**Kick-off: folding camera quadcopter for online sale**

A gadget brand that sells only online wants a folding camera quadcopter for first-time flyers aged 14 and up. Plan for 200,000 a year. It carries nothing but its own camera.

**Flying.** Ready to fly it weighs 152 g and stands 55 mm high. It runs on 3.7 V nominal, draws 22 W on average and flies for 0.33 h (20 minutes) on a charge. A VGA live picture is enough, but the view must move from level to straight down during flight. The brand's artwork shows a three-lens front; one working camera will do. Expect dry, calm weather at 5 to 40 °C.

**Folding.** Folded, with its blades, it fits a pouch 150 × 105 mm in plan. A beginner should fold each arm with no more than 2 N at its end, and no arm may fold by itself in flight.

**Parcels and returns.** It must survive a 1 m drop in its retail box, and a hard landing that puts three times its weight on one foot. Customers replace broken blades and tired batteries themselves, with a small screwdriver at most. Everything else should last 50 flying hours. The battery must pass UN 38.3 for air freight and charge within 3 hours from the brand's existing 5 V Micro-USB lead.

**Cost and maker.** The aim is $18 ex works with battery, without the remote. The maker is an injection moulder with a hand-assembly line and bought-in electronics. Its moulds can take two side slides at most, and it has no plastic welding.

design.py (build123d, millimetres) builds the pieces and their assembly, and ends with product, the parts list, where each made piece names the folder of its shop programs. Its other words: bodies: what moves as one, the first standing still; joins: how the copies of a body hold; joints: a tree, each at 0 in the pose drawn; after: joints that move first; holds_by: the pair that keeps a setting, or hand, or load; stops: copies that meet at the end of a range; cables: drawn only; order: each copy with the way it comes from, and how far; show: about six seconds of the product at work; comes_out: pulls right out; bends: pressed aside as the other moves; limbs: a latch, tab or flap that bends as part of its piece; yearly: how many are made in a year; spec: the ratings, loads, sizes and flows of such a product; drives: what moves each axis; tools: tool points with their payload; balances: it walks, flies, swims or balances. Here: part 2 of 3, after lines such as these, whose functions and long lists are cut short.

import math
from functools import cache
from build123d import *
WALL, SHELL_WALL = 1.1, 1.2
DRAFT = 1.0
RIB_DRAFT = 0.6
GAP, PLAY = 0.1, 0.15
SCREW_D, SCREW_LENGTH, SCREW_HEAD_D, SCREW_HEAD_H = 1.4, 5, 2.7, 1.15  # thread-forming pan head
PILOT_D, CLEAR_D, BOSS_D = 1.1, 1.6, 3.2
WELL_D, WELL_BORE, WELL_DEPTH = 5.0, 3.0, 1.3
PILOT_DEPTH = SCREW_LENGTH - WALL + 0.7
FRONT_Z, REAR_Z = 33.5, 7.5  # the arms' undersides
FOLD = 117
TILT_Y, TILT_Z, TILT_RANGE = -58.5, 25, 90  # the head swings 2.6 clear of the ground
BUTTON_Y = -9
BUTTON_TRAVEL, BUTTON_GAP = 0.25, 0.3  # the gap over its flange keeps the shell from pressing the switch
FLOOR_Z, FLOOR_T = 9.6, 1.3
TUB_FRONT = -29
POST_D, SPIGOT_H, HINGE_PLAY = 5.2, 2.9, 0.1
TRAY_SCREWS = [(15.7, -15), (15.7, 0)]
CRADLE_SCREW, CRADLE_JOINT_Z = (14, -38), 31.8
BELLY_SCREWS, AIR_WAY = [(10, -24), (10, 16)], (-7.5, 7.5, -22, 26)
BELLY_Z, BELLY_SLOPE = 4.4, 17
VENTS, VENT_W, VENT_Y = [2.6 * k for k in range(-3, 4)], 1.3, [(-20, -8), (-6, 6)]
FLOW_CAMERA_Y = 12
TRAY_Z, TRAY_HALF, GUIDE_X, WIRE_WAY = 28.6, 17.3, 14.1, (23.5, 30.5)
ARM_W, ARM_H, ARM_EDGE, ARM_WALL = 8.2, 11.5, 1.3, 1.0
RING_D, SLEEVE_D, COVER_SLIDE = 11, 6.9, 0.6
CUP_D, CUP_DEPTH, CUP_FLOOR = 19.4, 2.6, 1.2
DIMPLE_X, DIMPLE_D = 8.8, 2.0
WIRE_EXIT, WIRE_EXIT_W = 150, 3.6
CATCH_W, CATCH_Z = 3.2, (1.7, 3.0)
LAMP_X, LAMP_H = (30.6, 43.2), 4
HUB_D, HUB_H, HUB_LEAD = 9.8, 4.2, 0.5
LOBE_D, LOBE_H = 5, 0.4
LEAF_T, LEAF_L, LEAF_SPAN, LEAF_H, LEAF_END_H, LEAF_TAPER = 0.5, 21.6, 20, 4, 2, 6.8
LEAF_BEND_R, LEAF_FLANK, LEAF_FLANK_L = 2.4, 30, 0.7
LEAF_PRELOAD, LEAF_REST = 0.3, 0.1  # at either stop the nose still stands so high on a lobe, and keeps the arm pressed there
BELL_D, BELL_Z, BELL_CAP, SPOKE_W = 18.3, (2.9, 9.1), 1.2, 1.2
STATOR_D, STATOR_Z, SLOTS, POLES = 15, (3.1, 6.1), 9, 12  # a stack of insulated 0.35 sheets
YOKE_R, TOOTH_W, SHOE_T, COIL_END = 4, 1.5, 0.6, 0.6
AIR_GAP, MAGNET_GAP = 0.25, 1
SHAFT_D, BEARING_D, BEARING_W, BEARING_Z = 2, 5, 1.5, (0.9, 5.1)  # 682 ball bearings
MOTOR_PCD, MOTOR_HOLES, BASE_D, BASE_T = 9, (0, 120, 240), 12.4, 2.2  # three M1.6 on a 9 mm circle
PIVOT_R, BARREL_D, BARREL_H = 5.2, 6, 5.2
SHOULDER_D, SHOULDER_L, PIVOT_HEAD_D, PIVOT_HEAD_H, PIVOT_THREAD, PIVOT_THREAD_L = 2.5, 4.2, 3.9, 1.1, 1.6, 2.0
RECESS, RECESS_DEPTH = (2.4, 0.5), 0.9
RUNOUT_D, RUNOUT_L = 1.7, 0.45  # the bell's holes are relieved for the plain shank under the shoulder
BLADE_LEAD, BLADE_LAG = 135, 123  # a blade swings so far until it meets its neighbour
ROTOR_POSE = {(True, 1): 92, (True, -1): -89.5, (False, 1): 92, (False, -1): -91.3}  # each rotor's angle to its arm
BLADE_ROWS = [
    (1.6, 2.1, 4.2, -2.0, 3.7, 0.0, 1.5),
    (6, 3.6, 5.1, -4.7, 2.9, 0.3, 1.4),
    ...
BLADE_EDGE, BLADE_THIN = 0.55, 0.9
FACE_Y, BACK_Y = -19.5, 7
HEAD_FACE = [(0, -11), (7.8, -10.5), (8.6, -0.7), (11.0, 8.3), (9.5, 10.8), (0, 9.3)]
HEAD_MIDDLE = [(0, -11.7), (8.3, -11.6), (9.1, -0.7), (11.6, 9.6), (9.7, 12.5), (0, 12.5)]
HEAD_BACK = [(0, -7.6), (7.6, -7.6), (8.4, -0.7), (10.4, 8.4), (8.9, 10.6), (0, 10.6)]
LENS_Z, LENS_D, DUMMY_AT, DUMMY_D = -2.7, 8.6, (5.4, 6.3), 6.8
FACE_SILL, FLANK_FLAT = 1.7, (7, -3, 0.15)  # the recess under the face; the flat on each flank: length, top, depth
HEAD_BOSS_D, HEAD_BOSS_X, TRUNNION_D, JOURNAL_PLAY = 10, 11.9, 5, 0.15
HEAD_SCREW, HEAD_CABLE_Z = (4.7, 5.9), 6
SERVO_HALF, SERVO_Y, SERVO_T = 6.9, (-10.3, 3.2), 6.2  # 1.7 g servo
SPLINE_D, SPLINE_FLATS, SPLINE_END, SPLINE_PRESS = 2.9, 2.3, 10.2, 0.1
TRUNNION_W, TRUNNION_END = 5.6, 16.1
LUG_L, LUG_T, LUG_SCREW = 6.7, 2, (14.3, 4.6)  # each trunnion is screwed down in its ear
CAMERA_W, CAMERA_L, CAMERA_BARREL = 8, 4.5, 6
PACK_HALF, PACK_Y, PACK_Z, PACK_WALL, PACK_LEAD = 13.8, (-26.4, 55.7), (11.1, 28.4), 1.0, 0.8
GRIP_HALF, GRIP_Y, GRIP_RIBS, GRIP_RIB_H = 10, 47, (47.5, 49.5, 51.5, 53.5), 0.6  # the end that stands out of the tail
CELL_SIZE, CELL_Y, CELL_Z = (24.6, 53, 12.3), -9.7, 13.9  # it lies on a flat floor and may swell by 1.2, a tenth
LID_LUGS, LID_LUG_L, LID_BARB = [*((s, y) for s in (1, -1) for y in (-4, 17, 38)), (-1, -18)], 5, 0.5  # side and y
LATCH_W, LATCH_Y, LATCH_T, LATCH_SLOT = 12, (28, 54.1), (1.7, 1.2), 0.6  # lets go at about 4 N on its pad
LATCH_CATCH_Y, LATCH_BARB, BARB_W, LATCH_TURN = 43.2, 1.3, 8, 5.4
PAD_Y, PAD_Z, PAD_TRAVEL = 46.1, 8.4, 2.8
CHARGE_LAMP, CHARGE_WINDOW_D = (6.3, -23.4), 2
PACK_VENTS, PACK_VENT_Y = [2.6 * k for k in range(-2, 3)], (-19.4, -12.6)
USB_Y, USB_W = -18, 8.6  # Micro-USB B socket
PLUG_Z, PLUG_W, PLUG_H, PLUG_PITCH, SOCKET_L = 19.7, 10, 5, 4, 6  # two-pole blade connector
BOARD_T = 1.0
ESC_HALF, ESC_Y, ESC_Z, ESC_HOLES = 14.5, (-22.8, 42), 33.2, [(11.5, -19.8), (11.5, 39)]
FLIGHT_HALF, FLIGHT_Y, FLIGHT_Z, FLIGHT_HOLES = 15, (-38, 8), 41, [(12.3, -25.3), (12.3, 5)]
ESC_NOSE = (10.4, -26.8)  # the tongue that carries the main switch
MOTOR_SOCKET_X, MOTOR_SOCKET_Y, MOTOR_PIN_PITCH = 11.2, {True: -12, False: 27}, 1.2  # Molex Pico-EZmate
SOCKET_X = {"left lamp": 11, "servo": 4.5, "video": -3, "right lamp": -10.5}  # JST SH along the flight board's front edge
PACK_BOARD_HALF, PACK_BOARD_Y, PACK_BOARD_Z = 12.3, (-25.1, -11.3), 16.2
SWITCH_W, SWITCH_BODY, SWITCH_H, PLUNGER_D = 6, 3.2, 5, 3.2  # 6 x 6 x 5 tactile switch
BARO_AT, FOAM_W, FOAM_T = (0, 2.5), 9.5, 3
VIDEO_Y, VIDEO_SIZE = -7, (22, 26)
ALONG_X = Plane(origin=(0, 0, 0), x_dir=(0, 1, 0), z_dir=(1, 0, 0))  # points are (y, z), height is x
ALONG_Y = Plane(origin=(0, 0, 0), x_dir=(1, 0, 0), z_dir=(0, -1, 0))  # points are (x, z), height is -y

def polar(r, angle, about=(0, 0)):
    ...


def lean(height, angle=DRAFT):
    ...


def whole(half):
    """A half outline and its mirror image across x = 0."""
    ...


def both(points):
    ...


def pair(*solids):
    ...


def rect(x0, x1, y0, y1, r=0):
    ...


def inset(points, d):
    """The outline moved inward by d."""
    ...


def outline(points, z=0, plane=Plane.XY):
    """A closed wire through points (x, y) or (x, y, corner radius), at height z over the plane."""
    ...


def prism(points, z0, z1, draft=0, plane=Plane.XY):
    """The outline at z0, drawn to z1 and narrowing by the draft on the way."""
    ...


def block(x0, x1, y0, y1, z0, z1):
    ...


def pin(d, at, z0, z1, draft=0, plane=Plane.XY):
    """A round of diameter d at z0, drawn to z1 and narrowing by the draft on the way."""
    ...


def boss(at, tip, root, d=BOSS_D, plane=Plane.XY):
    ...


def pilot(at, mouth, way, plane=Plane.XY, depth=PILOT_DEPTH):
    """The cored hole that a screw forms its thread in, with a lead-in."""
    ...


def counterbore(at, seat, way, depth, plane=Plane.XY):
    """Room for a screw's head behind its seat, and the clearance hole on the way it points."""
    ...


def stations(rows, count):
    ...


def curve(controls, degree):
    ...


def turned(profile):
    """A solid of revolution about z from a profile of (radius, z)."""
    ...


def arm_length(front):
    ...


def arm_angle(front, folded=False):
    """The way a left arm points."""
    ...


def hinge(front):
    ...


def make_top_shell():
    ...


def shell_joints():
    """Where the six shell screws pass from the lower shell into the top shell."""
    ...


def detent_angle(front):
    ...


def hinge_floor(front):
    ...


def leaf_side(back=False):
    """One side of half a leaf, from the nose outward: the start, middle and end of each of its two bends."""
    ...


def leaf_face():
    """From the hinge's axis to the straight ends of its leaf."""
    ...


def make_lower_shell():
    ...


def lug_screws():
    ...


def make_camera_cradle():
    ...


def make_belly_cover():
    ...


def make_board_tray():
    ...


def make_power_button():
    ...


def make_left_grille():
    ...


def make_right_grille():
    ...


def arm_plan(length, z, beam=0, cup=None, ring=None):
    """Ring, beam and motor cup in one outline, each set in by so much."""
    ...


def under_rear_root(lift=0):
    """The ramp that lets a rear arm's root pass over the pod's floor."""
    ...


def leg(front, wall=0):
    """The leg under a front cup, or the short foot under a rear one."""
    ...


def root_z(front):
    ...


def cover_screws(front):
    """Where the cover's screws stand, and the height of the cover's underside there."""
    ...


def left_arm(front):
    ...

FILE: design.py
def cam_hub(front):
    """The hub of a left cover, with the two lobes that the leaf's nose drops behind: arm open, arm folded."""
    root, nose_r = root_z(front), LEAF_BEND_R + LEAF_T
    lobe, nose = HUB_D / 2 + LOBE_H - LOBE_D / 2, HUB_D / 2 + LEAF_REST + nose_r
    aside = math.degrees(math.acos((lobe ** 2 + nose ** 2 - (nose_r + LOBE_D / 2) ** 2) / (2 * lobe * nose)))
    opened, folded = (detent_angle(front) - arm_angle(front, state) for state in (False, True))
    inward = math.copysign(aside, folded - opened)
    with BuildPart() as hub:
        for d, at in ((HUB_D, (0, 0)), (LOBE_D, polar(lobe, opened + inward)), (LOBE_D, polar(lobe, folded - inward))):
            add([pin(d, at, root + HUB_LEAD, root + HUB_H), pin(d, at, root + HUB_LEAD, root, 45)])
        # a thrust face stands on the shell's floor and takes up half of the end play
        add(pin(HUB_D - 2 * HUB_LEAD, (0, 0), root, root - GAP))
    return hub.part


def left_cover(front):
    length, root, inner = arm_length(front), root_z(front), ARM_WALL + 0.15
    centre, collar = length + COVER_SLIDE / 2, CUP_D - 2 * inner - COVER_SLIDE
    with BuildPart() as cover:
        extrude(Face(arm_plan(centre, 0, inner, inner + COVER_SLIDE / 2)), root + WALL, dir=(0, 0, 1))
        if not front:
            add(under_rear_root(WALL), mode=Mode.INTERSECT)
            add(under_rear_root(), mode=Mode.SUBTRACT)
        add(cam_hub(front))
        add(prism(rect(HUB_D / 2 - 1, DIMPLE_X - 2, -0.8, 0.8), root + WALL, root + WELL_DEPTH + WALL, DRAFT))
        # the collar that carries a landing's load to the floor of the cup, and the hook in the cup's window
        top = ARM_H - CUP_DEPTH - CUP_FLOOR - GAP
        add(pin(collar, (centre, 0), WALL, top, 1.5))
        add([pin(collar - 2.4, (centre, 0), WALL, top, -RIB_DRAFT), prism(rect(length - 12, length - 3, -4, 4), WALL, top, -DRAFT)], mode=Mode.SUBTRACT)
        tip, (low, high) = centre + collar / 2, CATCH_Z
        add(prism([(tip - 0.6, low + GAP), (tip + COVER_SLIDE, low + GAP), (tip + COVER_SLIDE, low + 0.8), (tip - 0.6, high)], 0.3 - CATCH_W / 2, CATCH_W / 2 - 0.3, 0, ALONG_Y))
        add(leg(front))
        add(leg(front, ARM_WALL if front else FLOOR_T), mode=Mode.SUBTRACT)
        if front:
            # two posts back the lamp lens
            back = 2 * ARM_WALL + GAP + PLAY - ARM_W / 2
            add([prism(rect(x - 0.7, x + 0.7, back, back + 1.1), WALL, LAMP_H, RIB_DRAFT) for x in (LAMP_X[0] - 0.6, LAMP_X[1] + 0.6)])
        for at, z in cover_screws(front):
            add(pin(WELL_D, at, z + 0.5, z + WELL_DEPTH + WALL, 3))
            add(counterbore(at, z + WELL_DEPTH, 1, WELL_DEPTH + 1), mode=Mode.SUBTRACT)
        bore = POST_D + HINGE_PLAY
        add([pin(bore, (0, 0), root, root + HUB_H, RIB_DRAFT), pin(bore + 0.6, (0, 0), root - GAP, root + 0.4, 45)], mode=Mode.SUBTRACT)
    return cover.part


def mirrored(part, about):
    with BuildPart() as other:
        mirror(part, about=about)
    return other.part


@cache
def make_front_left_arm():
    return left_arm(True)


def make_front_right_arm():
    return mirrored(make_front_left_arm(), Plane.XZ)


@cache
def make_front_left_arm_cover():
    return left_cover(True)


def make_front_right_arm_cover():
    return mirrored(make_front_left_arm_cover(), Plane.XZ)


@cache
def make_rear_left_arm():
    return left_arm(False)


def make_rear_right_arm():
    return mirrored(make_rear_left_arm(), Plane.XZ)


@cache
def make_rear_left_arm_cover():
    return left_cover(False)


def make_rear_right_arm_cover():
    return mirrored(make_rear_left_arm_cover(), Plane.XZ)


def make_detent_spring():
    """About its hinge's axis, with its nose toward it; drawn free, so that the nose lies in the hub by its preload."""
    half, flip = LEAF_L / 2, lambda p: (p[0], -p[1])
    rise = (LEAF_H - LEAF_END_H) / 2
    blank = [(half - LEAF_TAPER, 0), (half, rise, 0.4), (half, LEAF_H - rise, 0.4), (half - LEAF_TAPER, LEAF_H)]
    with BuildPart() as spring:
        with BuildSketch():
            with BuildLine():
                for nose, heel in (leaf_side(), leaf_side(back=True)):
                    ThreePointArc(flip(nose[2]), nose[0], nose[2])
                    for side in (tuple, flip):
                        Line(side(nose[2]), side(heel[0]))
                        ThreePointArc(*map(side, heel))
                        Line(side(heel[2]), side((heel[2][0], half + 1)))
                for y in (half + 1, -half - 1):
                    Line((leaf_face(), y), (leaf_face() + LEAF_T, y))
            make_face()
        extrude(amount=LEAF_H)
        add(prism(whole(blank), 0, 10, 0, ALONG_X), mode=Mode.INTERSECT)
    return spring.part


def make_lamp_lens():
    """About the middle of its lower edge; its face looks to -y."""
    half = (LAMP_X[1] - LAMP_X[0]) / 2 - 0.15
    with BuildPart() as lens:
        add(prism(rect(-half, half, 0, LAMP_H - GAP), -ARM_WALL - GAP, 0, DRAFT, ALONG_Y))
        add(prism(rect(-half - 1.2, half + 1.2, WALL, LAMP_H + 1.2, 0.4), -ARM_WALL - GAP, -2 * ARM_WALL - GAP, DRAFT, ALONG_Y))
    return lens.part


def make_lamp_strip():
    with BuildPart() as strip:
        Box(12, 3, 0.6, align=(Align.CENTER, Align.CENTER, Align.MIN))
        with Locations((-3, 0, 0.9), (3, 0, 0.9)):
            Box(2.8, 1.2, 0.8)
    return strip.part


# ---------------------------------------------------------------- Motors: z from the floor of the cup

@cache
def make_motor_bell():
    (low, top), r = BELL_Z, BELL_D / 2
    with BuildPart() as bell:
        add(turned([(r - 0.6, low), (r, low), (r, top - 0.4), (r - 0.4, top), (0, top), (0, BEARING_Z[1] + BEARING_W), (1.4, BEARING_Z[1] + BEARING_W), (1.9, top - BELL_CAP), (r - 0.6, top - BELL_CAP)]))
        add(turned(rect(r - 0.1, r + 1, top - BELL_CAP - 0.15, top - BELL_CAP)), mode=Mode.SUBTRACT)  # the seam between cap and rim
        with BuildSketch(Plane.XY.offset(top)) as windows:
            Circle(r - 1.3)
            Circle(2.0, mode=Mode.SUBTRACT)
            Rectangle(BELL_D, SPOKE_W, mode=Mode.SUBTRACT)
            Rectangle(SPOKE_W, BELL_D, mode=Mode.SUBTRACT)
            fillet(windows.vertices(), 0.5)
        extrude(amount=-BELL_CAP - 0.3, mode=Mode.SUBTRACT)
        add([pin(BARREL_D - 0.6, at, top, top - PIVOT_THREAD_L - 0.2) for at in both([(PIVOT_R, 0)])])
        add([hole for at in both([(PIVOT_R, 0)]) for hole in (pin(PIVOT_THREAD, at, top, low), pin(RUNOUT_D, at, top, top - RUNOUT_L))] + [pin(SHAFT_D, (0, 0), top, 0)], mode=Mode.SUBTRACT)
    return bell.part


def make_motor_base():
    tube = BEARING_D + 1.2
    with BuildPart() as base:
        add(turned([(BEARING_D / 2, 0), (BASE_D / 2 - 0.3, 0), (BASE_D / 2, 0.3), (BASE_D / 2, BASE_T), (tube / 2, BASE_T), (tube / 2, BEARING_Z[1] + BEARING_W - 0.2), (BEARING_D / 2, BEARING_Z[1] + BEARING_W - 0.2),
                    (BEARING_D / 2, BEARING_Z[1]), (2, BEARING_Z[1]), (2, BEARING_Z[0] + BEARING_W), (BEARING_D / 2, BEARING_Z[0] + BEARING_W)]))
        add(block(-BASE_D, -4.4, -5, 5, 0, BASE_T), mode=Mode.SUBTRACT)
        add([pin(1.6, polar(MOTOR_PCD / 2, a), 0, BASE_T) for a in MOTOR_HOLES], mode=Mode.SUBTRACT)
    return base.part


def make_motor_stator():
    with BuildPart() as stator:
        with BuildSketch(Plane.XY.offset(STATOR_Z[0])):
            Circle(STATOR_D / 2)
            Circle(STATOR_D / 2 - SHOE_T, mode=Mode.SUBTRACT)
            with PolarLocations(STATOR_D / 2, SLOTS, 180 / SLOTS):
                Rectangle(2, 1, mode=Mode.SUBTRACT)
            with PolarLocations((YOKE_R + STATOR_D / 2 - SHOE_T) / 2, SLOTS):
                Rectangle(STATOR_D / 2 - YOKE_R, TOOTH_W)
            Circle(YOKE_R)
            Circle(BEARING_D / 2 + 0.6, mode=Mode.SUBTRACT)
        extrude(amount=STATOR_Z[1] - STATOR_Z[0])
    return stator.part


def make_motor_winding():
    low, high = STATOR_Z
    coil = Solid.make_loft([outline(rect(-w, w, low - COIL_END, high + COIL_END, COIL_END), x, ALONG_X) for x, w in ((YOKE_R + 0.1, 1.4), (6.5, 2.1))], ruled=True)
    with BuildPart() as winding:
        add([coil.rotate(Axis.Z, 360 * k / SLOTS) for k in range(SLOTS)])
        add([block(3, 7, -TOOTH_W / 2, TOOTH_W / 2, low, high).rotate(Axis.Z, 360 * k / SLOTS) for k in range(SLOTS)], mode=Mode.SUBTRACT)
        add(turned(rect(4.4, 5.2, low - 0.8, low - 0.3)))
    return winding.part


def make_motor_magnets():
    with BuildPart() as ring:
        add(turned(rect(STATOR_D / 2 + AIR_GAP, BELL_D / 2 - 0.6, STATOR_Z[0] - 0.1, STATOR_Z[1] + 0.4)))
        with PolarLocations(STATOR_D / 2 + AIR_GAP, POLES):
            Box(1.2, MAGNET_GAP, 20, mode=Mode.SUBTRACT)
    return ring.part


def make_motor_shaft():
    groove = BEARING_Z[0] - 0.45
    with BuildPart() as shaft:
        add(turned([(0, 0.15), (SHAFT_D / 2, 0.15), (SHAFT_D / 2, groove), (0.75, groove), (0.75, BEARING_Z[0]), (SHAFT_D / 2, BEARING_Z[0]), (SHAFT_D / 2, BELL_Z[1]), (SHAFT_D / 2 - 0.3, BELL_Z[1] + 0.3), (0, BELL_Z[1] + 0.3)]))
    return shaft.part


def make_motor_clip():
    with BuildPart() as clip:
        add(turned(rect(0.75, 1.6, BEARING_Z[0] - 0.42, BEARING_Z[0] - 0.02)))
        add(block(0, 2, -0.6, 0.6, 0, 1), mode=Mode.SUBTRACT)
    return clip.part


def make_motor_bearing():
    with BuildPart() as bearing:
        add(turned(rect(SHAFT_D / 2, BEARING_D / 2, 0, BEARING_W)))
        add([turned(rect(1.45, 2.1, z, z + 0.15)) for z in (0, BEARING_W - 0.15)], mode=Mode.SUBTRACT)
    return bearing.part


def cross(across, arm):
    """The outline of a cross recess."""
    quarter = [(across / 2, -arm / 2), (across / 2, arm / 2), (arm / 2, arm / 2)]
    return quarter + [(-y, x) for x, y in quarter] + [(-x, -y) for x, y in quarter] + [(y, -x) for x, y in quarter]


def pan_screw(d, length, head_d, head_h, point):
    """A bought screw, about the middle of the face that bears."""
    with BuildPart() as screw:
        add(turned([(0, -length), (0.35 * d if point < d / 2 else 0.15, -length), (d / 2, point - length), (d / 2, 0), (head_d / 2, 0), (head_d / 2, head_h / 2), (0.35 * head_d, head_h), (0, head_h)]))
        add(prism(cross(0.55 * head_d, 0.35), head_h, 0.4 * head_h), mode=Mode.SUBTRACT)
    return screw.part


def make_motor_screw():
    return pan_screw(1.6, 3, 3.2, 1.3, 0.2)


def make_screw():
    return pan_screw(SCREW_D, SCREW_LENGTH, SCREW_HEAD_D, SCREW_HEAD_H, 1.1)


def blade_screw_profile(shank):
    r, top = PIVOT_HEAD_D / 2, SHOULDER_L + PIVOT_HEAD_H
    return [(0, -PIVOT_THREAD_L), (shank / 2 - 0.15, -PIVOT_THREAD_L), (shank / 2, 0.15 - PIVOT_THREAD_L), (shank / 2, 0), (SHOULDER_D / 2, 0), (SHOULDER_D / 2, SHOULDER_L), (r, SHOULDER_L), (r, top - 0.3), (r - 0.3, top), (0, top)]


def make_blade_screw():
    """About the middle of its shoulder's lower face, which tightens on the bell."""
    top = SHOULDER_L + PIVOT_HEAD_H
    with BuildPart() as screw:
        add(turned(blade_screw_profile(PIVOT_THREAD)))
        add(prism(cross(*RECESS), top, top - RECESS_DEPTH), mode=Mode.SUBTRACT)
    return screw.part


def blade_line(row, s):
    """A point of the blade's camber line, from the leading edge (s = 0) to the trailing edge (s = 1)."""
    x, lead, lead_z, trail, trail_z, camber, _ = row
    return Vector(x, lead + (trail - lead) * s, lead_z + (trail_z - lead_z) * s + camber * 4 * s * (1 - s))


def blade_section(row):
    thick = [(0, BLADE_EDGE), (0.02, BLADE_THIN), (0.2, row[6]), (0.45, row[6]), (0.75, (row[6] + BLADE_THIN) / 2), (0.98, BLADE_THIN), (1, BLADE_EDGE)]
    upper, lower = ([blade_line(row, s) + Vector(0, 0, way * t / 2) for s, t in thick] for way in (1, -1))
    return Wire([curve(upper, 2), Edge.make_line(upper[-1], lower[-1]), curve(lower[::-1], 2), Edge.make_line(lower[0], upper[0])])


@cache
def make_blade_ccw():
    """About its pivot, z from the top of the bell."""
    with BuildPart() as blade:
        add(Solid.make_loft([blade_section(row) for row in stations(BLADE_ROWS, 20)]))
        waist = BLADE_ROWS[0][2]
        add(turned([(0, PLAY / 2), (BARREL_D / 2 - 0.15, PLAY / 2), (BARREL_D / 2, waist), (BARREL_D / 2, BARREL_H - 0.2), (BARREL_D / 2 - 0.2, BARREL_H), (0, BARREL_H)]))
        add([pin(SHOULDER_D + PLAY, (0, 0), SHOULDER_L, 0, -RIB_DRAFT), pin(PIVOT_HEAD_D + 0.2, (0, 0), SHOULDER_L - PLAY / 2, BARREL_H + 1, -DRAFT)], mode=Mode.SUBTRACT)
    return blade.part


def make_blade_cw():
    return mirrored(make_blade_ccw(), Plane.XZ)


# ---------------------------------------------------------------- Camera head: about its tilt axis

def head_outline(half, y, wall=0):
    """Straight flanks, and a top and bottom that bow."""
    at = [Vector(p[0], y, p[1]) for p in inset(whole(half), wall)]
    bow = lambda a, b, c: Edge.make_three_point_arc(a, b, c) if abs(a.Z - b.Z) > 0.05 else Edge.make_line(a, c)
    return Wire([bow(at[9], at[0], at[1]), *(Edge.make_line(at[k], at[k + 1]) for k in (1, 2, 3)), bow(*at[4:7]), *(Edge.make_line(at[k], at[k + 1]) for k in (6, 7, 8))])


def head_skin(end, end_y, wall=0):
    """One half of the head, from the tilt axis to its end; with a wall, the room inside it."""
    y = end_y - math.copysign(wall * (2 if end_y < 0 else 1), end_y)
    t = y / end_y
    return Solid.make_loft([head_outline(HEAD_MIDDLE, 0, wall), head_outline([(a + (c - a) * t, b + (d - b) * t) for (a, b), (c, d) in zip(HEAD_MIDDLE, end)], y, wall)], ruled=True)


def head_bosses(way):
    """The halves of the two bearing bosses that belong to one half of the head."""
    with BuildPart() as bosses:
        add(pin(HEAD_BOSS_D, (0, 0), SERVO_HALF + 1.5, HEAD_BOSS_X + 1, 0, ALONG_X))
        add(prism(rect(-HEAD_BOSS_X, HEAD_BOSS_X, -9, 9), 0, -6 * way, DRAFT, ALONG_Y), mode=Mode.INTERSECT)
    return pair(bosses.part)


def head_bore():
    return pin(TRUNNION_D + JOURNAL_PLAY, (0, 0), SERVO_HALF, HEAD_BOSS_X + 1, 0, ALONG_X)


def face_plan(grow=0, rise=0, sill=0):
    """The face plate's half outline: inside the rim at the sides and below, flush above."""
    foot, heel, *lower, corner, middle = inset(whole(HEAD_FACE), WALL + GAP - grow)[:6]
    return [(0, foot[1] + sill), (heel[0], heel[1] + sill), *(p[:2] for p in lower), (corner[0] - 0.6 - 0.7 * rise, HEAD_FACE[4][1] - 0.3 + rise), (0, HEAD_FACE[5][1] + 2 * rise)]


def flank_flat():
    """The shallow flat at the front of the head's left flank."""
    (length, top, depth), (x0, z0), (x1, z1) = FLANK_FLAT, *HEAD_FACE[1:3]
    side = lambda z: x0 + (x1 - x0) * (z - z0) / (z1 - z0) - depth
    return prism([(side(z0 - 2), z0 - 2), (12, z0 - 2), (12, top), (side(top), top)], -FACE_Y, -FACE_Y - length, DRAFT, ALONG_Y)


@cache
def make_camera_front():
    wall_y, side = FACE_Y + 2 * WALL, CAMERA_W / 2 + 0.35
    with BuildPart() as room:
        add(head_skin(HEAD_FACE, FACE_Y, WALL))
        add([boss(at, 0, -FACE_Y, plane=ALONG_Y) for at in both([HEAD_SCREW])], mode=Mode.SUBTRACT)
        # ledges above and below the servo, and the stop ahead of it
        ledges = [(SERVO_T / 2 + 0.1, SERVO_T / 2 + 1.5, 4), (-SERVO_T / 2 - 1, -SERVO_T / 2 - 0.1, 4), (-0.45, 0.45, -SERVO_Y[0] + PLAY / 2)]
        add(pair(*(prism(rect(side, 12, z0, z1), start, -FACE_Y, -RIB_DRAFT, ALONG_Y) for z0, z1, start in ledges)), mode=Mode.SUBTRACT)
    with BuildPart() as half:
        add(head_skin(HEAD_FACE, FACE_Y))
        add(head_bosses(-1))
        add([room.part, *pair(head_bore(), flank_flat())], mode=Mode.SUBTRACT)
        extrude(Face(head_outline(face_plan(GAP, 2), FACE_Y)), WALL, dir=(0, 1, 0), mode=Mode.SUBTRACT)
        add(pin(CAMERA_BARREL + 0.2, (0, LENS_Z), -wall_y - 0.5, -FACE_Y, 0, ALONG_Y), mode=Mode.SUBTRACT)
        add([hole for at in both([HEAD_SCREW]) for hole in pilot(at, 0, 1, ALONG_Y)], mode=Mode.SUBTRACT)
    return half.part


@cache
def make_camera_back():
    floor = HEAD_MIDDLE[1][1] + WALL + 0.2
    with BuildPart() as room:
        add(head_skin(HEAD_BACK, BACK_Y, WALL))
        add([boss(at, 0, -BACK_Y, WELL_D, ALONG_Y) for at in both([HEAD_SCREW])], mode=Mode.SUBTRACT)
        # ribs behind the servo
        add(pair(prism(rect(1.9, 3.1, -12, 1.5), -SERVO_Y[1] - PLAY / 2, -BACK_Y, -RIB_DRAFT, ALONG_Y), prism(rect(1.9, 3.1, -12, floor + 2), 0, -BACK_Y, -RIB_DRAFT, ALONG_Y)), mode=Mode.SUBTRACT)
    with BuildPart() as half:
        add(head_skin(HEAD_BACK, BACK_Y))
        add(head_bosses(1))
        add([room.part, *pair(head_bore())], mode=Mode.SUBTRACT)
        add(pair(prism(rect(1.9, 3.1, floor, floor + 2), 0, 1.5, DRAFT, ALONG_Y)))
        add([hole for at in both([HEAD_SCREW]) for hole in counterbore(at, -WALL, 1, BACK_Y, ALONG_Y)], mode=Mode.SUBTRACT)
        add(prism(rect(-1.6, 1.6, HEAD_CABLE_Z - 2.2, HEAD_CABLE_Z + 2.2, 0.8), -BACK_Y + 2, -BACK_Y - 1, 0, ALONG_Y), mode=Mode.SUBTRACT)
    return half.part


@cache
def make_camera_face():
    front, rings = -FACE_Y, [((0, LENS_Z), LENS_D), *((at, DUMMY_D) for at in both([DUMMY_AT]))]
    with BuildPart() as face:
        extrude(Face(head_outline(face_plan(sill=FACE_SILL), FACE_Y - 0.25)), WALL + 0.25, dir=(0, 1, 0))
        field = face_plan(-0.55, 2, FACE_SILL)
        extrude(Face(head_outline(field, FACE_Y)), 1, dir=(0, -1, 0), mode=Mode.SUBTRACT)
        for at, d in rings:
            add(pin(d, at, front - 0.5, front + 0.4, 5, ALONG_Y))
            add(pin(d - 1.3, at, front + 0.4, front + 0.05, 30, ALONG_Y), mode=Mode.SUBTRACT)
        for at in both([DUMMY_AT]):
            add(pin(DUMMY_D - 2.8, at, front, front + 0.3, 50, ALONG_Y))
            add(pin(1.8, at, front + 0.3, front + 0.1, 45, ALONG_Y), mode=Mode.SUBTRACT)
        add(pin(CAMERA_BARREL + 0.2, (0, LENS_Z), front - 2, front + 1, 0, ALONG_Y), mode=Mode.SUBTRACT)
    return face.part


def spline(x0, x1, play=0):
    half = (SPLINE_FLATS + play) / 2
    return pin(SPLINE_D + play, (0, 0), x0, x1, 0, ALONG_X).intersect(block(0, 20, -half, half, -3, 3)).solid()


def make_trunnion():
    """The left one is pressed and screwed on the servo's output, and its lug carries the servo's torque to the ear."""
    shoulder, half, (x, y), axis = HEAD_BOSS_X + 0.2, TRUNNION_W / 2, LUG_SCREW, (0, 0)
    with BuildPart() as trunnion:
        add([pin(TRUNNION_D, axis, shoulder, SERVO_HALF + 0.5, 0, ALONG_X), pin(TRUNNION_D, axis, SERVO_HALF + 0.5, SERVO_HALF + 0.2, 30, ALONG_X)])
        add([prism(rect(-half, half, -half, half, 0.4), shoulder, TRUNNION_END, RIB_DRAFT, ALONG_X), block(shoulder, TRUNNION_END, 0, LUG_L, -LUG_T / 2, LUG_T / 2)])
        add([spline(SERVO_HALF, SPLINE_END, -SPLINE_PRESS), pin(SPLINE_D + 0.3, axis, SERVO_HALF + 0.2, SERVO_HALF + 0.7, 45, ALONG_X)], mode=Mode.SUBTRACT)
        add(counterbore(axis, SPLINE_END + WALL, -1, 6, ALONG_X), mode=Mode.SUBTRACT)
        with BuildSketch(Plane.XY.offset(-LUG_T / 2)):
            with Locations((x + 2, y)):
                SlotCenterToCenter(4, CLEAR_D)
        extrude(amount=LUG_T, mode=Mode.SUBTRACT)
    return trunnion.part


def make_servo_case():
    with BuildPart() as case:
        add(prism(rect(*SERVO_Y, -SERVO_T / 2, SERVO_T / 2, 0.5), -SERVO_HALF, SERVO_HALF, 0, ALONG_X))
        add(pin(SPLINE_D + 0.06, (0, 0), 3, SERVO_HALF, 0, ALONG_X), mode=Mode.SUBTRACT)
    return case.part


def make_servo_output():
    with BuildPart() as output:
        add([pin(SPLINE_D, (0, 0), 3.05, SERVO_HALF + GAP, 0, ALONG_X), spline(SERVO_HALF, SPLINE_END)])
        add(pin(PILOT_D, (0, 0), SPLINE_END, SPLINE_END - PILOT_DEPTH, 0, ALONG_X), mode=Mode.SUBTRACT)
    return output.part


def make_camera_module():
    seat, half = -FACE_Y - 2 * WALL, CAMERA_W / 2
    with BuildPart() as module:
        add(prism(rect(-half, half, LENS_Z - half, LENS_Z + half, 0.5), seat, seat - CAMERA_L, 0, ALONG_Y))
        add(pin(CAMERA_BARREL, (0, LENS_Z), seat, -FACE_Y, 0, ALONG_Y))
        add(pin(CAMERA_BARREL - 1.6, (0, LENS_Z), -FACE_Y - 1, -FACE_Y, 0, ALONG_Y), mode=Mode.SUBTRACT)
    return module.part


def make_camera_lens():
    r = CAMERA_BARREL / 2 - 0.8
    with BuildPart() as lens:
        with BuildSketch(Plane((0, FACE_Y + 1, LENS_Z), x_dir=(1, 0, 0), z_dir=(0, 0, -1))):
            with BuildLine():
                Polyline((0, 1.3), (0, 0), (r, 0), (r, 0.7))
                TangentArc((0, 1.3), (r, 0.7), tangent=(1, 0))
            make_face()
        revolve(axis=Axis((0, 0, LENS_Z), (0, 1, 0)))
    return lens.part


# ---------------------------------------------------------------- Battery pack

PACK_RIM = PACK_Z[1] - PACK_WALL
PACK_PLAN = whole([(PACK_HALF, PACK_Y[0], 1.4), (PACK_HALF, GRIP_Y, 4), (GRIP_HALF, PACK_Y[1], 2)])
PACK_BOARD_TOP = PACK_BOARD_Z + BOARD_T
USB_TOP = PACK_BOARD_TOP + 3.2


def pack_notches():
    """Openings for the blade socket and the charging socket; the lid's tabs close them from above."""
    half = PLUG_W / 2 + GAP
    return [prism(rect(-half, half, PACK_Y[0] - 1, PACK_Y[0] + 1.6), PACK_BOARD_TOP - GAP, PACK_Z[1] + 1, -RIB_DRAFT),
            prism(rect(PACK_HALF - 1.5, PACK_HALF + 1, USB_Y - USB_W / 2, USB_Y + USB_W / 2), PACK_BOARD_TOP - 0.5, PACK_Z[1] + 1, -RIB_DRAFT)]


def pack_vents(z0, z1):
    """Slots above and below the charger."""
    return [prism(rect(x - VENT_W / 2, x + VENT_W / 2, *PACK_VENT_Y, 0.6), z0, z1) for x in PACK_VENTS]


def pack_room(wall=PACK_WALL):
    return prism(inset(PACK_PLAN, wall - lean(1, RIB_DRAFT)), PACK_Z[1] + 1, CELL_Z - PACK_WALL + wall, RIB_DRAFT)


def pack_board_corners():
    return both([(PACK_BOARD_HALF - 1.1, y) for y in (PACK_BOARD_Y[0] + 1.1, PACK_BOARD_Y[1] - 1.1)])


def pack_lead_ins():
    """The chamfers above and below the pack's nose."""
    y = PACK_Y[0]
    return [prism([(y - 1, z - way * (PACK_LEAD + 1)), (y + PACK_LEAD + 1, z + way), (y - 1, z + way)], -20, 20, 0, ALONG_X) for z, way in zip(PACK_Z, (-1, 1))]


def latch_trough(grow=0):
    """The plan of the trough that the latch bends in, below the cell."""
    half = LATCH_W / 2 + LATCH_SLOT + grow
    return rect(-half, half, LATCH_Y[0] - 5 - grow, LATCH_Y[1] + LATCH_SLOT + grow)


def lid_windows(side, reach):
    """The windows in one side wall that the lid's lugs snap into."""
    half = LID_LUG_L / 2 + PLAY
    return [prism(rect(y - half, y + half, PACK_RIM - 1, PACK_RIM + GAP), s * (PACK_HALF - PACK_WALL - 0.3), s * reach, 0, ALONG_X) for s, y in LID_LUGS if s == side]

@cache
def make_battery_case():
    (bottom, top), under, half = PACK_Z, CELL_Z - PACK_WALL, LATCH_W / 2
    (root, tip), (thick, thin), cell_end = LATCH_Y, LATCH_T, CELL_Y + CELL_SIZE[1]
    with BuildPart() as room:
        add(pack_room())
        add(pair(*(block(x - 1.1, x + 3, y - (3 if y < USB_Y else 1.1), y + 1.5, CELL_Z, PACK_BOARD_Z) for x, y in pack_board_corners()[::2])), mode=Mode.SUBTRACT)
        # the wall between board and cell, which takes the plug's push and is notched for the leads; and the cell's rear stops
        wall = prism(rect(-PACK_HALF, PACK_HALF, PACK_BOARD_Y[1] + GAP, CELL_Y - 0.2), CELL_Z, PACK_RIM, RIB_DRAFT)
        notches = pair(prism(rect(5.8, 9.4, PACK_BOARD_Y[1] - 1, CELL_Y + 1), CELL_Z + 5.5, top, -DRAFT))
        add([wall.cut(*notches), *pair(prism(rect(half + 2, PACK_HALF, cell_end + 0.2, cell_end + 1.5), CELL_Z, PACK_RIM, RIB_DRAFT))], mode=Mode.SUBTRACT)
    with BuildPart() as case:
        add(prism(PACK_PLAN, top, bottom, RIB_DRAFT))
        # under the floor, between two skids, run the bay's key rails
        skids = inset([(x, y if y > 0 else y - 5, r) for x, y, r in PACK_PLAN], PACK_WALL + 0.2)
        add(prism(skids, bottom, under, DRAFT).cut(prism(latch_trough(PACK_WALL), bottom - 1, CELL_Z)), mode=Mode.SUBTRACT)
        add([room.part, *pack_notches(), *pack_vents(under - 0.5, CELL_Z), *pack_lead_ins()], mode=Mode.SUBTRACT)
        add([window for side in (1, -1) for window in lid_windows(side, PACK_HALF + 1)], mode=Mode.SUBTRACT)
        # the latch: a tapered tongue cut free in its trough, its barb, and its ribbed thumb pad behind the tail
        add([prism(latch_trough(), bottom + thick, CELL_Z), block(-half - LATCH_SLOT, half + LATCH_SLOT, root, tip + LATCH_SLOT, bottom - 1, CELL_Z)], mode=Mode.SUBTRACT)
        tongue = [(root, bottom), (PAD_Y, bottom), (PAD_Y, PAD_Z, 0.5), (tip, PAD_Z), (tip, PAD_Z + thin), (PAD_Y + thin, PAD_Z + thin, 0.4), (PAD_Y + thin, bottom + thin, 0.5), (LATCH_CATCH_Y, bottom + thin), (root, bottom + thick)]
        add(prism(tongue, -half, half, 0, ALONG_X))
        add(prism([(LATCH_CATCH_Y - 3.4, bottom), (LATCH_CATCH_Y - 0.6, bottom - LATCH_BARB), (LATCH_CATCH_Y, bottom - LATCH_BARB), (LATCH_CATCH_Y, bottom)], -BARB_W / 2, BARB_W / 2, 0, ALONG_X))
        add(grip_ribs(half - 0.4, PAD_Z, -1))
    return case.part


def grip_ribs(half, z, way):
    return [prism(rect(-half, half, y - 0.5, y + 0.5), z, z + way * GRIP_RIB_H, 8) for y in GRIP_RIBS]


@cache
def make_battery_lid():
    top, edge = PACK_Z[1], PACK_HALF - PACK_WALL - GAP
    tabs = [(rect(-PLUG_W / 2, PLUG_W / 2, PACK_Y[0], PACK_Y[0] + 1.3), PLUG_Z + PLUG_H / 2 + PLAY), (rect(PACK_HALF - 1.3, PACK_HALF, USB_Y - USB_W / 2, USB_Y + USB_W / 2), USB_TOP)]
    with BuildPart() as lid:
        add(prism(inset(PACK_PLAN, PACK_WALL + GAP), PACK_RIM, top, DRAFT))
        add(grip_ribs(GRIP_HALF - 2, top, 1))
        # tabs that close the notches, pins that hold the board down, and the rib that stops the latch short of the cell
        add([prism(plan, PACK_RIM, end, RIB_DRAFT) for plan, low in tabs for end in (top, low)])
        add([pin(1.8, (x, y - 0.2 * (y > USB_Y)), PACK_RIM, PACK_BOARD_TOP, DRAFT) for x, y in pack_board_corners()[1::2] + pack_board_corners()[2:3]])
        middle = (PAD_Y + LATCH_Y[1]) / 2
        add(prism(rect(-3, 3, middle - 0.5, middle + 0.5), PAD_Z + LATCH_T[1] + PAD_TRAVEL, PACK_RIM, -RIB_DRAFT))
        # lugs that snap into the case's windows
        lug = [(edge - 1, PACK_RIM), (edge - 1, PACK_RIM - 0.9), (edge, PACK_RIM - 0.9), (edge + GAP + LID_BARB, PACK_RIM - 0.2), (edge + GAP + LID_BARB, PACK_RIM)]
        add([prism([(s * x, z) for x, z in lug], -y - LID_LUG_L / 2, LID_LUG_L / 2 - y, 0, ALONG_Y) for s, y in LID_LUGS])
        add([*pack_vents(PACK_RIM, top), pin(CHARGE_WINDOW_D, CHARGE_LAMP, PACK_RIM, top), pack_lead_ins()[1]], mode=Mode.SUBTRACT)
    return lid.part


def make_cell():
    w, length, h = CELL_SIZE
    with BuildPart() as cell:
        add(prism(rect(-w / 2, w / 2, CELL_Z, CELL_Z + h, 1.5), -CELL_Y, -CELL_Y - length, 0, ALONG_Y))
    return cell.part


def plug_blade(x, y0, y1):
    return block(x - 0.3, x + 0.3, y0, y1, PLUG_Z - 1.5, PLUG_Z + 1.5)


def make_battery_plug():
    half, low, high = PLUG_W / 2, PLUG_Z - PLUG_H / 2, PLUG_Z + PLUG_H / 2
    with BuildPart() as plug:
        add(block(-half, half, TUB_FRONT - 2, PACK_Y[0] - 0.2, low, high))
        add([block(-half - 1.2, half + 1.2, y0, y1, low, high) for y0, y1 in ((TUB_FRONT - 2, TUB_FRONT - GAP), (TUB_FRONT + SHELL_WALL + 0.4, PACK_Y[0] - 0.2))])
        add([plug_blade(x, -40, 0) for x in (-PLUG_PITCH / 2, PLUG_PITCH / 2)], mode=Mode.SUBTRACT)
    return plug.part


def make_plug_blade():
    with BuildPart() as blade:
        add(plug_blade(0, TUB_FRONT - 4.5, PACK_Y[0] + SOCKET_L - 1.5))
        chamfer(blade.edges().filter_by(Axis.X).group_by(Axis.Y)[-1], 0.6)
    return blade.part


def contact_room(x):
    return block(x - 0.8, x + 0.8, PACK_Y[0] + 1.5, PACK_Y[0] + SOCKET_L, PACK_BOARD_TOP, PLUG_Z + 1.3)


def make_pack_socket():
    with BuildPart() as socket:
        add(block(-PLUG_W / 2, PLUG_W / 2, PACK_Y[0], PACK_Y[0] + SOCKET_L, PACK_BOARD_TOP, PLUG_Z + PLUG_H / 2))
        for x in (-PLUG_PITCH / 2, PLUG_PITCH / 2):
            add([block(x - 0.45, x + 0.45, PACK_Y[0], PACK_Y[0] + SOCKET_L - 1, PLUG_Z - 1.7, PLUG_Z + 1.7), contact_room(x)], mode=Mode.SUBTRACT)
    return socket.part


def make_socket_contact():
    with BuildPart() as contact:
        add(contact_room(0))
        add(block(-0.3, 0.3, PACK_Y[0], PACK_Y[0] + SOCKET_L - 1, PLUG_Z - 1.7, 30), mode=Mode.SUBTRACT)
    return contact.part


# ---------------------------------------------------------------- Boards, each with its underside at z = 0, and bought electrics

def esc_plan():
    """Its sides are notched for the posts of the flight board."""
    (front, rear), (x, y) = ESC_Y, FLIGHT_HOLES[1]
    return whole([(*ESC_NOSE, 0.5), (ESC_NOSE[0], front, 1), (ESC_HALF, front, 1.5), (ESC_HALF, y - 2.3), (x - 2.2, y - 2.3, 1), (x - 2.2, y + 2.3, 1), (ESC_HALF, y + 2.3), (ESC_HALF, rear, 1.5)])


def flight_plan():
    return rect(-FLIGHT_HALF, FLIGHT_HALF, *FLIGHT_Y, 1.5)


def pack_board_plan():
    return rect(-PACK_BOARD_HALF, PACK_BOARD_HALF, *PACK_BOARD_Y, 0.5)


def bare_board(plan, holes):
    with BuildPart() as board:
        extrude(Face(outline(plan)), BOARD_T, dir=(0, 0, 1))
        for at in both(holes):
            add(pin(CLEAR_D, at, 0, BOARD_T), mode=Mode.SUBTRACT)
    return board.part


def make_speed_controller_board():
    return bare_board(esc_plan(), ESC_HOLES)


def make_flight_board():
    return bare_board(flight_plan(), FLIGHT_HOLES)


def make_pack_board():
    return bare_board(pack_board_plan(), [])


def make_switch_body():
    with BuildPart() as body:
        add(prism(rect(-SWITCH_W / 2, SWITCH_W / 2, -SWITCH_W / 2, SWITCH_W / 2, 0.3), 0, SWITCH_BODY))
        add([pin(PLUNGER_D + GAP, (0, 0), 1, SWITCH_BODY), pin(PLUNGER_D + 1 + GAP, (0, 0), 1, 2 + BUTTON_TRAVEL)], mode=Mode.SUBTRACT)
    return body.part


def make_switch_plunger():
    with BuildPart() as plunger:
        add([pin(PLUNGER_D, (0, 0), 1 + BUTTON_TRAVEL, SWITCH_H), pin(PLUNGER_D + 1, (0, 0), 1 + BUTTON_TRAVEL, 2 + BUTTON_TRAVEL)])
    return plunger.part


def make_barometer_foam():
    with BuildPart() as foam:
        with BuildSketch():
            RectangleRounded(FOAM_W, FOAM_W, 1.5)
            Circle(FOAM_W / 2 - FOAM_T, mode=Mode.SUBTRACT)
        extrude(amount=FOAM_T)
    return foam.part


def make_video_module():
    w, length = VIDEO_SIZE
    with BuildPart() as module:
        add(prism(rect(-w / 2, w / 2, -length / 2, length / 2, 1), 0, 0.8))
        add(prism(rect(-7.5, 7.5, -6, 8, 0.6), 0.8, 2.4))
        add([block(-5, 5, -length / 2, 3 - length / 2, 0.8, 2), block(-4, 4, length / 2 - 3, length / 2, 0.8, 2)])
        add(pin(0.7, (6.2, 1), length / 2 - 2, length / 2 + 14, 0, ALONG_Y))
    return module.part


def make_flow_camera():
    with BuildPart() as module:
        add([prism(rect(-3, 3, -3, 3, 0.3), 0, 2.8), pin(3.6, (0, 0), 0, -0.8)])
    return module.part


# ---------------------------------------------------------------- Where the pieces stand

CORNERS = {"front left": (True, 1), "front right": (True, -1), "rear left": (False, 1), "rear right": (False, -1)}
CLOCKWISE = ["front left", "rear right"]
ANTICLOCKWISE = ["front right", "rear left"]
SIDES, DOWN, UP = (1, -1), [0, 0, -1], [0, 0, 1]
HEAD = Location((0, TILT_Y, TILT_Z))
BELLY_FLOOR, ESC_TOP, FLIGHT_TOP = BELLY_Z + WALL, ESC_Z + BOARD_T, FLIGHT_Z + BOARD_T
LAMP_MIDDLE = sum(LAMP_X) / 2
OVER = Rot(180, 0, 0)


def arm_place(front, s=1):
    (x, y), angle = hinge(front), arm_angle(front)
    return Location((s * x, y, FRONT_Z if front else REAR_Z), angle if s > 0 else 180 - angle)


def spring_place(front, s):
    (x, y), angle = hinge(front), detent_angle(front)
    return Location((s * x, y, hinge_floor(front)), angle if s > 0 else 180 - angle)


def motor_place(corner):
    front, s = CORNERS[corner]
    return arm_place(front, s) * Pos(arm_length(front), 0, ARM_H - CUP_DEPTH)


def rotor_place(corner):
    return motor_place(corner) * Rot(0, 0, ROTOR_POSE[CORNERS[corner]])


def blade_places(*names):
    return [rotor_place(corner) * Rot(0, 0, turn) * Pos(PIVOT_R, 0, BELL_Z[1]) for corner in names for turn in (0, 180)]


SCREWS = {
    "shell": [Pos(*at, z - WALL) * OVER for at, z in shell_joints()],
    "cradle": [Pos(*at, CRADLE_JOINT_Z + WALL) for at in both([CRADLE_SCREW])],
    "belly": [Pos(*at, BELLY_Z + WELL_DEPTH) * OVER for at in both(BELLY_SCREWS)],
    "tray": [Pos(*at, TRAY_Z + WALL) for at in both(TRAY_SCREWS)],
    "speed controller": [Pos(*at, ESC_TOP) for at in both(ESC_HOLES)],
    "flight board": [Pos(*at, FLIGHT_TOP) for at in both(FLIGHT_HOLES)],
    "head": [HEAD * Pos(x, WALL, z) * Rot(-90, 0, 0) for x, z in both([HEAD_SCREW])],
    "servo": [HEAD * Pos(SPLINE_END + WALL, 0, 0) * Rot(0, 90, 0)],
    "trunnion": [Pos(*at, TILT_Z + LUG_T / 2) for at in lug_screws()],
    **{corner: [arm_place(front, s) * Pos(*at, z + WELL_DEPTH) * OVER for at, z in cover_screws(front)] for corner, (front, s) in CORNERS.items()},
}

if __name__ == "__main__":
    screw, motor_screw, blade_screw, bearing = make_screw(), make_motor_screw(), make_blade_screw(), make_motor_bearing()
    base, stator, winding, magnets, shaft, clip = make_motor_base(), make_motor_stator(), make_motor_winding(), make_motor_magnets(), make_motor_shaft(), make_motor_clip()
    bell, blade_cw, blade_ccw = make_motor_bell(), make_blade_cw(), make_blade_ccw()
    spring = make_detent_spring()
    lamp_lens, lamp_strip, trunnion, blade, contact = make_lamp_lens(), make_lamp_strip(), make_trunnion(), make_plug_blade(), make_socket_contact()
    assembly = Compound(children=[
        Location() * make_lower_shell(),  # Lower shell-1
        Location() * make_top_shell(),  # Top shell-1
        Location() * make_camera_cradle(),  # Camera cradle-1
        Location() * make_belly_cover(),  # Belly cover-1
        Location() * make_board_tray(),  # Board tray-1
        Location() * make_power_button(),  # Power button-1
        Location() * make_left_grille(),  # Left grille-1
        Location() * make_right_grille(),  # Right grille-1
        arm_place(True, 1) * make_front_left_arm(),  # Front left arm-1
        arm_place(True, -1) * make_front_right_arm(),  # Front right arm-1
        arm_place(False, 1) * make_rear_left_arm(),  # Rear left arm-1
        arm_place(False, -1) * make_rear_right_arm(),  # Rear right arm-1
        arm_place(True, 1) * make_front_left_arm_cover(),  # Front left arm cover-1
        arm_place(True, -1) * make_front_right_arm_cover(),  # Front right arm cover-1
        arm_place(False, 1) * make_rear_left_arm_cover(),  # Rear left arm cover-1
        arm_place(False, -1) * make_rear_right_arm_cover(),  # Rear right arm cover-1
        *[spring_place(front, s) * spring for front, s in CORNERS.values()],  # Detent spring
        *[arm_place(True, s) * Location((LAMP_MIDDLE, -s * ARM_W / 2, 0), 90 - 90 * s) * lamp_lens for s in SIDES],  # Lamp lens
        *[arm_place(True, s) * Pos(LAMP_MIDDLE, 0, WALL) * lamp_strip for s in SIDES],  # Lamp strip
        *[motor_place(corner) * base for corner in CORNERS],  # Motor base
        *[motor_place(corner) * stator for corner in CORNERS],  # Motor stator
        *[motor_place(corner) * winding for corner in CORNERS],  # Motor winding
        *[motor_place(corner) * Pos(0, 0, z) * bearing for corner in CORNERS for z in BEARING_Z],  # Motor bearing
        *[rotor_place(corner) * bell for corner in CORNERS],  # Motor bell
        *[rotor_place(corner) * magnets for corner in CORNERS],  # Motor magnets
        *[rotor_place(corner) * shaft for corner in CORNERS],  # Motor shaft
        *[rotor_place(corner) * clip for corner in CORNERS],  # Motor clip
        *[motor_place(corner) * Pos(*polar(MOTOR_PCD / 2, a), -CUP_FLOOR) * OVER * motor_screw for corner in CORNERS for a in MOTOR_HOLES],  # Motor screw
        *[place * blade_cw for place in blade_places(*CLOCKWISE)],  # Clockwise blade
        *[place * blade_ccw for place in blade_places(*ANTICLOCKWISE)],  # Anticlockwise blade
        *[place * blade_screw for place in blade_places(*CORNERS)],  # Blade screw
        HEAD * make_camera_front(),  # Camera front-1
        HEAD * make_camera_back(),  # Camera back-1
        HEAD * make_camera_face(),  # Camera face-1
        HEAD * make_camera_module(),  # Camera module-1
        HEAD * make_camera_lens(),  # Camera lens-1
        HEAD * make_servo_case(),  # Servo case-1
        HEAD * make_servo_output(),  # Servo output-1
        *[HEAD * Rot(0, turn, 0) * trunnion for turn in (0, 180)],  # Trunnion
        Location() * make_battery_case(),  # Battery case-1
        Location() * make_battery_lid(),  # Battery lid-1
        Location() * make_cell(),  # Cell-1
        Pos(0, 0, PACK_BOARD_Z) * make_pack_board(),  # Pack board-1
        Location() * make_pack_socket(),  # Pack socket-1
        *[Pos(s * PLUG_PITCH / 2, 0, 0) * contact for s in SIDES],  # Socket contact
        Location() * make_battery_plug(),  # Battery plug-1
        *[Pos(s * PLUG_PITCH / 2, 0, 0) * blade for s in SIDES],  # Plug blade
        Pos(0, 0, ESC_Z) * make_speed_controller_board(),  # Speed controller board-1
        Pos(0, 0, FLIGHT_Z) * make_flight_board(),  # Flight board-1
        Pos(0, BUTTON_Y, FLIGHT_TOP) * make_switch_body(),  # Power switch-1
        Pos(0, BUTTON_Y, FLIGHT_TOP) * make_switch_plunger(),  # Switch plunger-1
        Pos(*BARO_AT, FLIGHT_TOP) * make_barometer_foam(),  # Barometer foam-1
        Pos(0, VIDEO_Y, BELLY_FLOOR + 0.6) * make_video_module(),  # Video module-1
        Pos(0, FLOW_CAMERA_Y, BELLY_FLOOR) * make_flow_camera(),  # Downward camera-1
        *[place * screw for places in SCREWS.values() for place in places],  # Screw
    ])


# ---------------------------------------------------------------- The product

GREY, BLACK, BLADE_GREY = "#c4c2bf plastic", "#1c1c1e plastic", "#48484a plastic"
MOTOR = "brushless outrunner motor 1503, 4400 rpm/V, 3.7 V 3 A, with leads and plug"
SERVO = "micro servo 1.7 g, 3.7 V 0.15 A, with potentiometer and gearbox"
CAMERA = "camera module 640 x 480, 120 degree lens, 3.3 V, with four-core ribbon 1.4 mm wide"
SWITCH = "tactile switch 6 x 6 x 5 mm, surface mount, 12 V 50 mA"
PLUG, SOCKET = "two-pole blade battery plug, 4 mm pitch, 15 A", "two-pole blade battery socket, 4 mm pitch, 15 A"
# The motor's own ratings. With its blades a rotor hovers at 6,200 rpm and 3.6 mN m (41 g), and at 3 A reaches 8,000 rpm (69 g).
ROTOR_RATED, ROTOR_PEAK, ROTOR_RPM = 0.0045, 0.006, 12000
FOLDED_ROTOR = 11  # turns the folded blades of a rear arm away from the body
CUP_STACK, FRONT_STACK, REAR_STACK = 4.4, 6.3, 8.15  # height of the lowest phase wire under a cup, and in the rings
WIRE_PITCH, WIRE_SIDE, WIRE_RING = 0.75, 2.3, 3.95


def xyz(place):
    return [round(v, 3) for v in place.position]


def made(names, material, finish, **more):
    return {name: {"folder": name.lower().replace(" ", "_"), "material": material, "finish": finish, **more} for name in names}


def bought(name, unit, material, finish, grams, **more):
    return {name: {"bought": unit, "material": material, "finish": finish, "grams": grams, **more}}


def tapped(at, z0, z1, male=False):
    return {"male": male, "d": PIVOT_THREAD, "pitch": 0.35, "from": [*at, z0], "to": [*at, z1]}


def copies(piece, corner, count=1):
    first = list(CORNERS).index(corner) * count
    return [f"{piece}-{first + k + 1}" for k in range(count)]


def screws(group):
    owners = [name for name, places in SCREWS.items() for _ in places]
    return [f"Screw-{k}" for k, name in enumerate(owners, 1) if name == group]


def arm_of(corner):
    return f"{corner.capitalize()} arm-1"


def cover_of(corner):
    return f"{corner.capitalize()} arm cover-1"


def spring_of(corner):
    return copies("Detent spring", corner)[0]


def lamp_of(corner):
    return copies("Lamp lens", corner) + copies("Lamp strip", corner) if CORNERS[corner][0] else []


def stator_of(corner):
    return [*(copies(f"Motor {part}", corner)[0] for part in ("base", "stator", "winding")), *copies("Motor bearing", corner, 2)]


def rotor_of(corner):
    return [copies(f"Motor {part}", corner)[0] for part in ("bell", "magnets", "shaft", "clip")]


def blades_of(corner):
    hand, names = ("Clockwise", CLOCKWISE) if corner in CLOCKWISE else ("Anticlockwise", ANTICLOCKWISE)
    return [f"{hand} blade-{2 * names.index(corner) + k}" for k in (1, 2)]


def blades_folded(corner):
    """Both blades laid back along the arm."""
    front, s = CORNERS[corner]
    way = math.copysign(90, ROTOR_POSE[front, s])
    turn = way - ROTOR_POSE[front, s] - (0 if front else s * FOLDED_ROTOR)
    return {f"{corner} rotor": round(turn * spin(corner), 1), f"{corner} blade 1": way, f"{corner} blade 2": -way}


def spin(corner):
    return -1 if corner in CLOCKWISE else 1


def corner_joints(corner):
    front, s = CORNERS[corner]
    behind = corner.replace("front", "rear")
    first = {**blades_folded(behind), f"{behind} fold": FOLD, **blades_folded(corner)} if front else blades_folded(corner)
    return [
        {"name": f"{corner} fold", "type": "hinge", "on": "body", "moves": f"{corner} arm", "at": xyz(arm_place(front, s)), "axis": [0, 0, s if front else -s], "range": [0, FOLD],
         "after": first, "holds_by": [spring_of(corner), cover_of(corner)], "lifted": True},
        {"name": f"{corner} rotor", "type": "hinge", "on": f"{corner} arm", "moves": f"{corner} bell", "at": xyz(motor_place(corner)), "axis": [0, 0, spin(corner)]},
        *({"name": f"{corner} blade {k}", "type": "hinge", "on": f"{corner} bell", "moves": f"{corner} blade {k}", "at": xyz(place), "axis": UP, "range": sorted((spin(corner) * BLADE_LEAD, -spin(corner) * BLADE_LAG)), "holds_by": "load"}
          for k, place in enumerate(blade_places(corner), 1)),
    ]


def put(names, way=None, travel=30):
    return {"put": [names] if isinstance(names, str) else names, **({"from": way, "travel": travel} if way else {})}


def arm_steps(corner):
    front, s = CORNERS[corner]
    x, y = polar(-COVER_SLIDE, arm_angle(front))
    lens, strip = lamp_of(corner) or (None, None)
    cover = [{"group": f"{corner} cover", "steps": [put(cover_of(corner)), put(strip, UP)]}] if front else []
    return {"group": f"{corner} arm", "steps": [
        put(arm_of(corner)), put(stator_of(corner) + rotor_of(corner), UP), put(copies("Motor screw", corner, 3), DOWN), *([put(lens, DOWN)] if front else []), *cover,
        {"put": [f"@{corner} cover" if front else cover_of(corner)], "path": [[round(s * x, 3), round(y, 3), 0], [0, 0, -20]]}, put(screws(corner), DOWN)]}


def cable(d, colour, *runs, s=1):
    """A cable through runs of (body, points); s = -1 mirrors it to the right side."""
    return {"d": d, "finish": f"{colour} plastic", "through": [[body, [round(v, 2) for v in (s * p[0], p[1], p[2])]] for body, points in runs for p in points]}


def on_arm(front, points):
    return [xyz(arm_place(front) * Pos(*p)) for p in points]


def through_root(front, z):
    """Past the cover's boss, round the sleeve and out of the back of the ring."""
    way = 1 if front else -1
    plan = [(DIMPLE_X + 5, WIRE_SIDE), (DIMPLE_X, WIRE_SIDE), (5, WIRE_SIDE), *(polar(WIRE_RING, a) for a in range(45, 126, 20)), polar(RING_D / 2, WIRE_EXIT + 8)]
    return [(x, way * y, z) for x, y in plan]


def phase_wire(corner, k):
    front, s = CORNERS[corner]
    length, way, floor = arm_length(front), 1 if front else -1, ARM_H - CUP_DEPTH
    across, y, step = way * (k - 1) * MOTOR_PIN_PITCH, MOTOR_SOCKET_Y[front] + (k - 1) * MOTOR_PIN_PITCH, k * WIRE_PITCH
    low, z = CUP_STACK + step, (FRONT_STACK if front else REAR_STACK) + step
    from_motor = [(length - 5.2, across, floor + STATOR_Z[0] - 0.8), (length - 5.6, across, floor - 0.6), (length - 8.6, across + way * 0.6, low), (length - 14, way * WIRE_SIDE, low), (length - 20, way * WIRE_SIDE, low), (length - 32, way * WIRE_SIDE, z)]
    if front:
        high = FRONT_Z + z
        loop = [(17.4, -28, high), (14.2, -31, high - 1), (10.2, -31, high - 2), (8.2, -26, high - 2.6), (10.5, -21, high - 3), (14, -18.5 + step, high - 3.4), (17, y - 2.6, ESC_TOP + 1.4 + step / 2), (14.2, y, ESC_TOP + 0.8)]
    else:
        x = 17.9 - step
        loop = [(19.2, 29.8, REAR_Z + z + 0.4), (x, 33.5, REAR_Z + z + 1), (x, 36, 20.6), (x, 33, 23.6), (16.2, y + 2, 25.2), (16, y, 28.6), (16, y, ESC_TOP - 1), (13.7, y, ESC_TOP + 1.2)]
    return cable(0.7, ("red", "black", "white")[k], (f"{corner} arm", on_arm(front, from_motor + through_root(front, z))), ("body", [*loop, (MOTOR_SOCKET_X, y, ESC_TOP + 0.7)]), s=s)


def lamp_wire(corner, k):
    s, z = CORNERS[corner][1], FRONT_STACK - 1.5 + 0.7 * k
    x, high, edge = abs(SOCKET_X[corner[6:] + " lamp"]) + k - 0.5, FRONT_Z + z, FLIGHT_Y[0]
    in_arm = [(LAMP_MIDDLE - 5.5, 1.4 * k - 0.7, WALL + 0.6), (LAMP_MIDDLE - 13, 1 + 0.6 * k, z), *through_root(True, z)]
    loop = [(17.4, -28, high + 0.1), (14.6, -31.5, high), (x + 1, -36, high - 0.6), (x, edge - 3, high), (x, edge - 4.2, FLIGHT_Z), (x, edge - 2, FLIGHT_TOP + 1.4), (x, edge + 2, FLIGHT_TOP + 1.4)]
    return cable(0.6, ("red", "black")[::s][k], (f"{corner} arm", on_arm(True, in_arm)), ("body", loop), s=s)


def in_head(points):
    return [xyz(HEAD * Pos(*p)) for p in points]
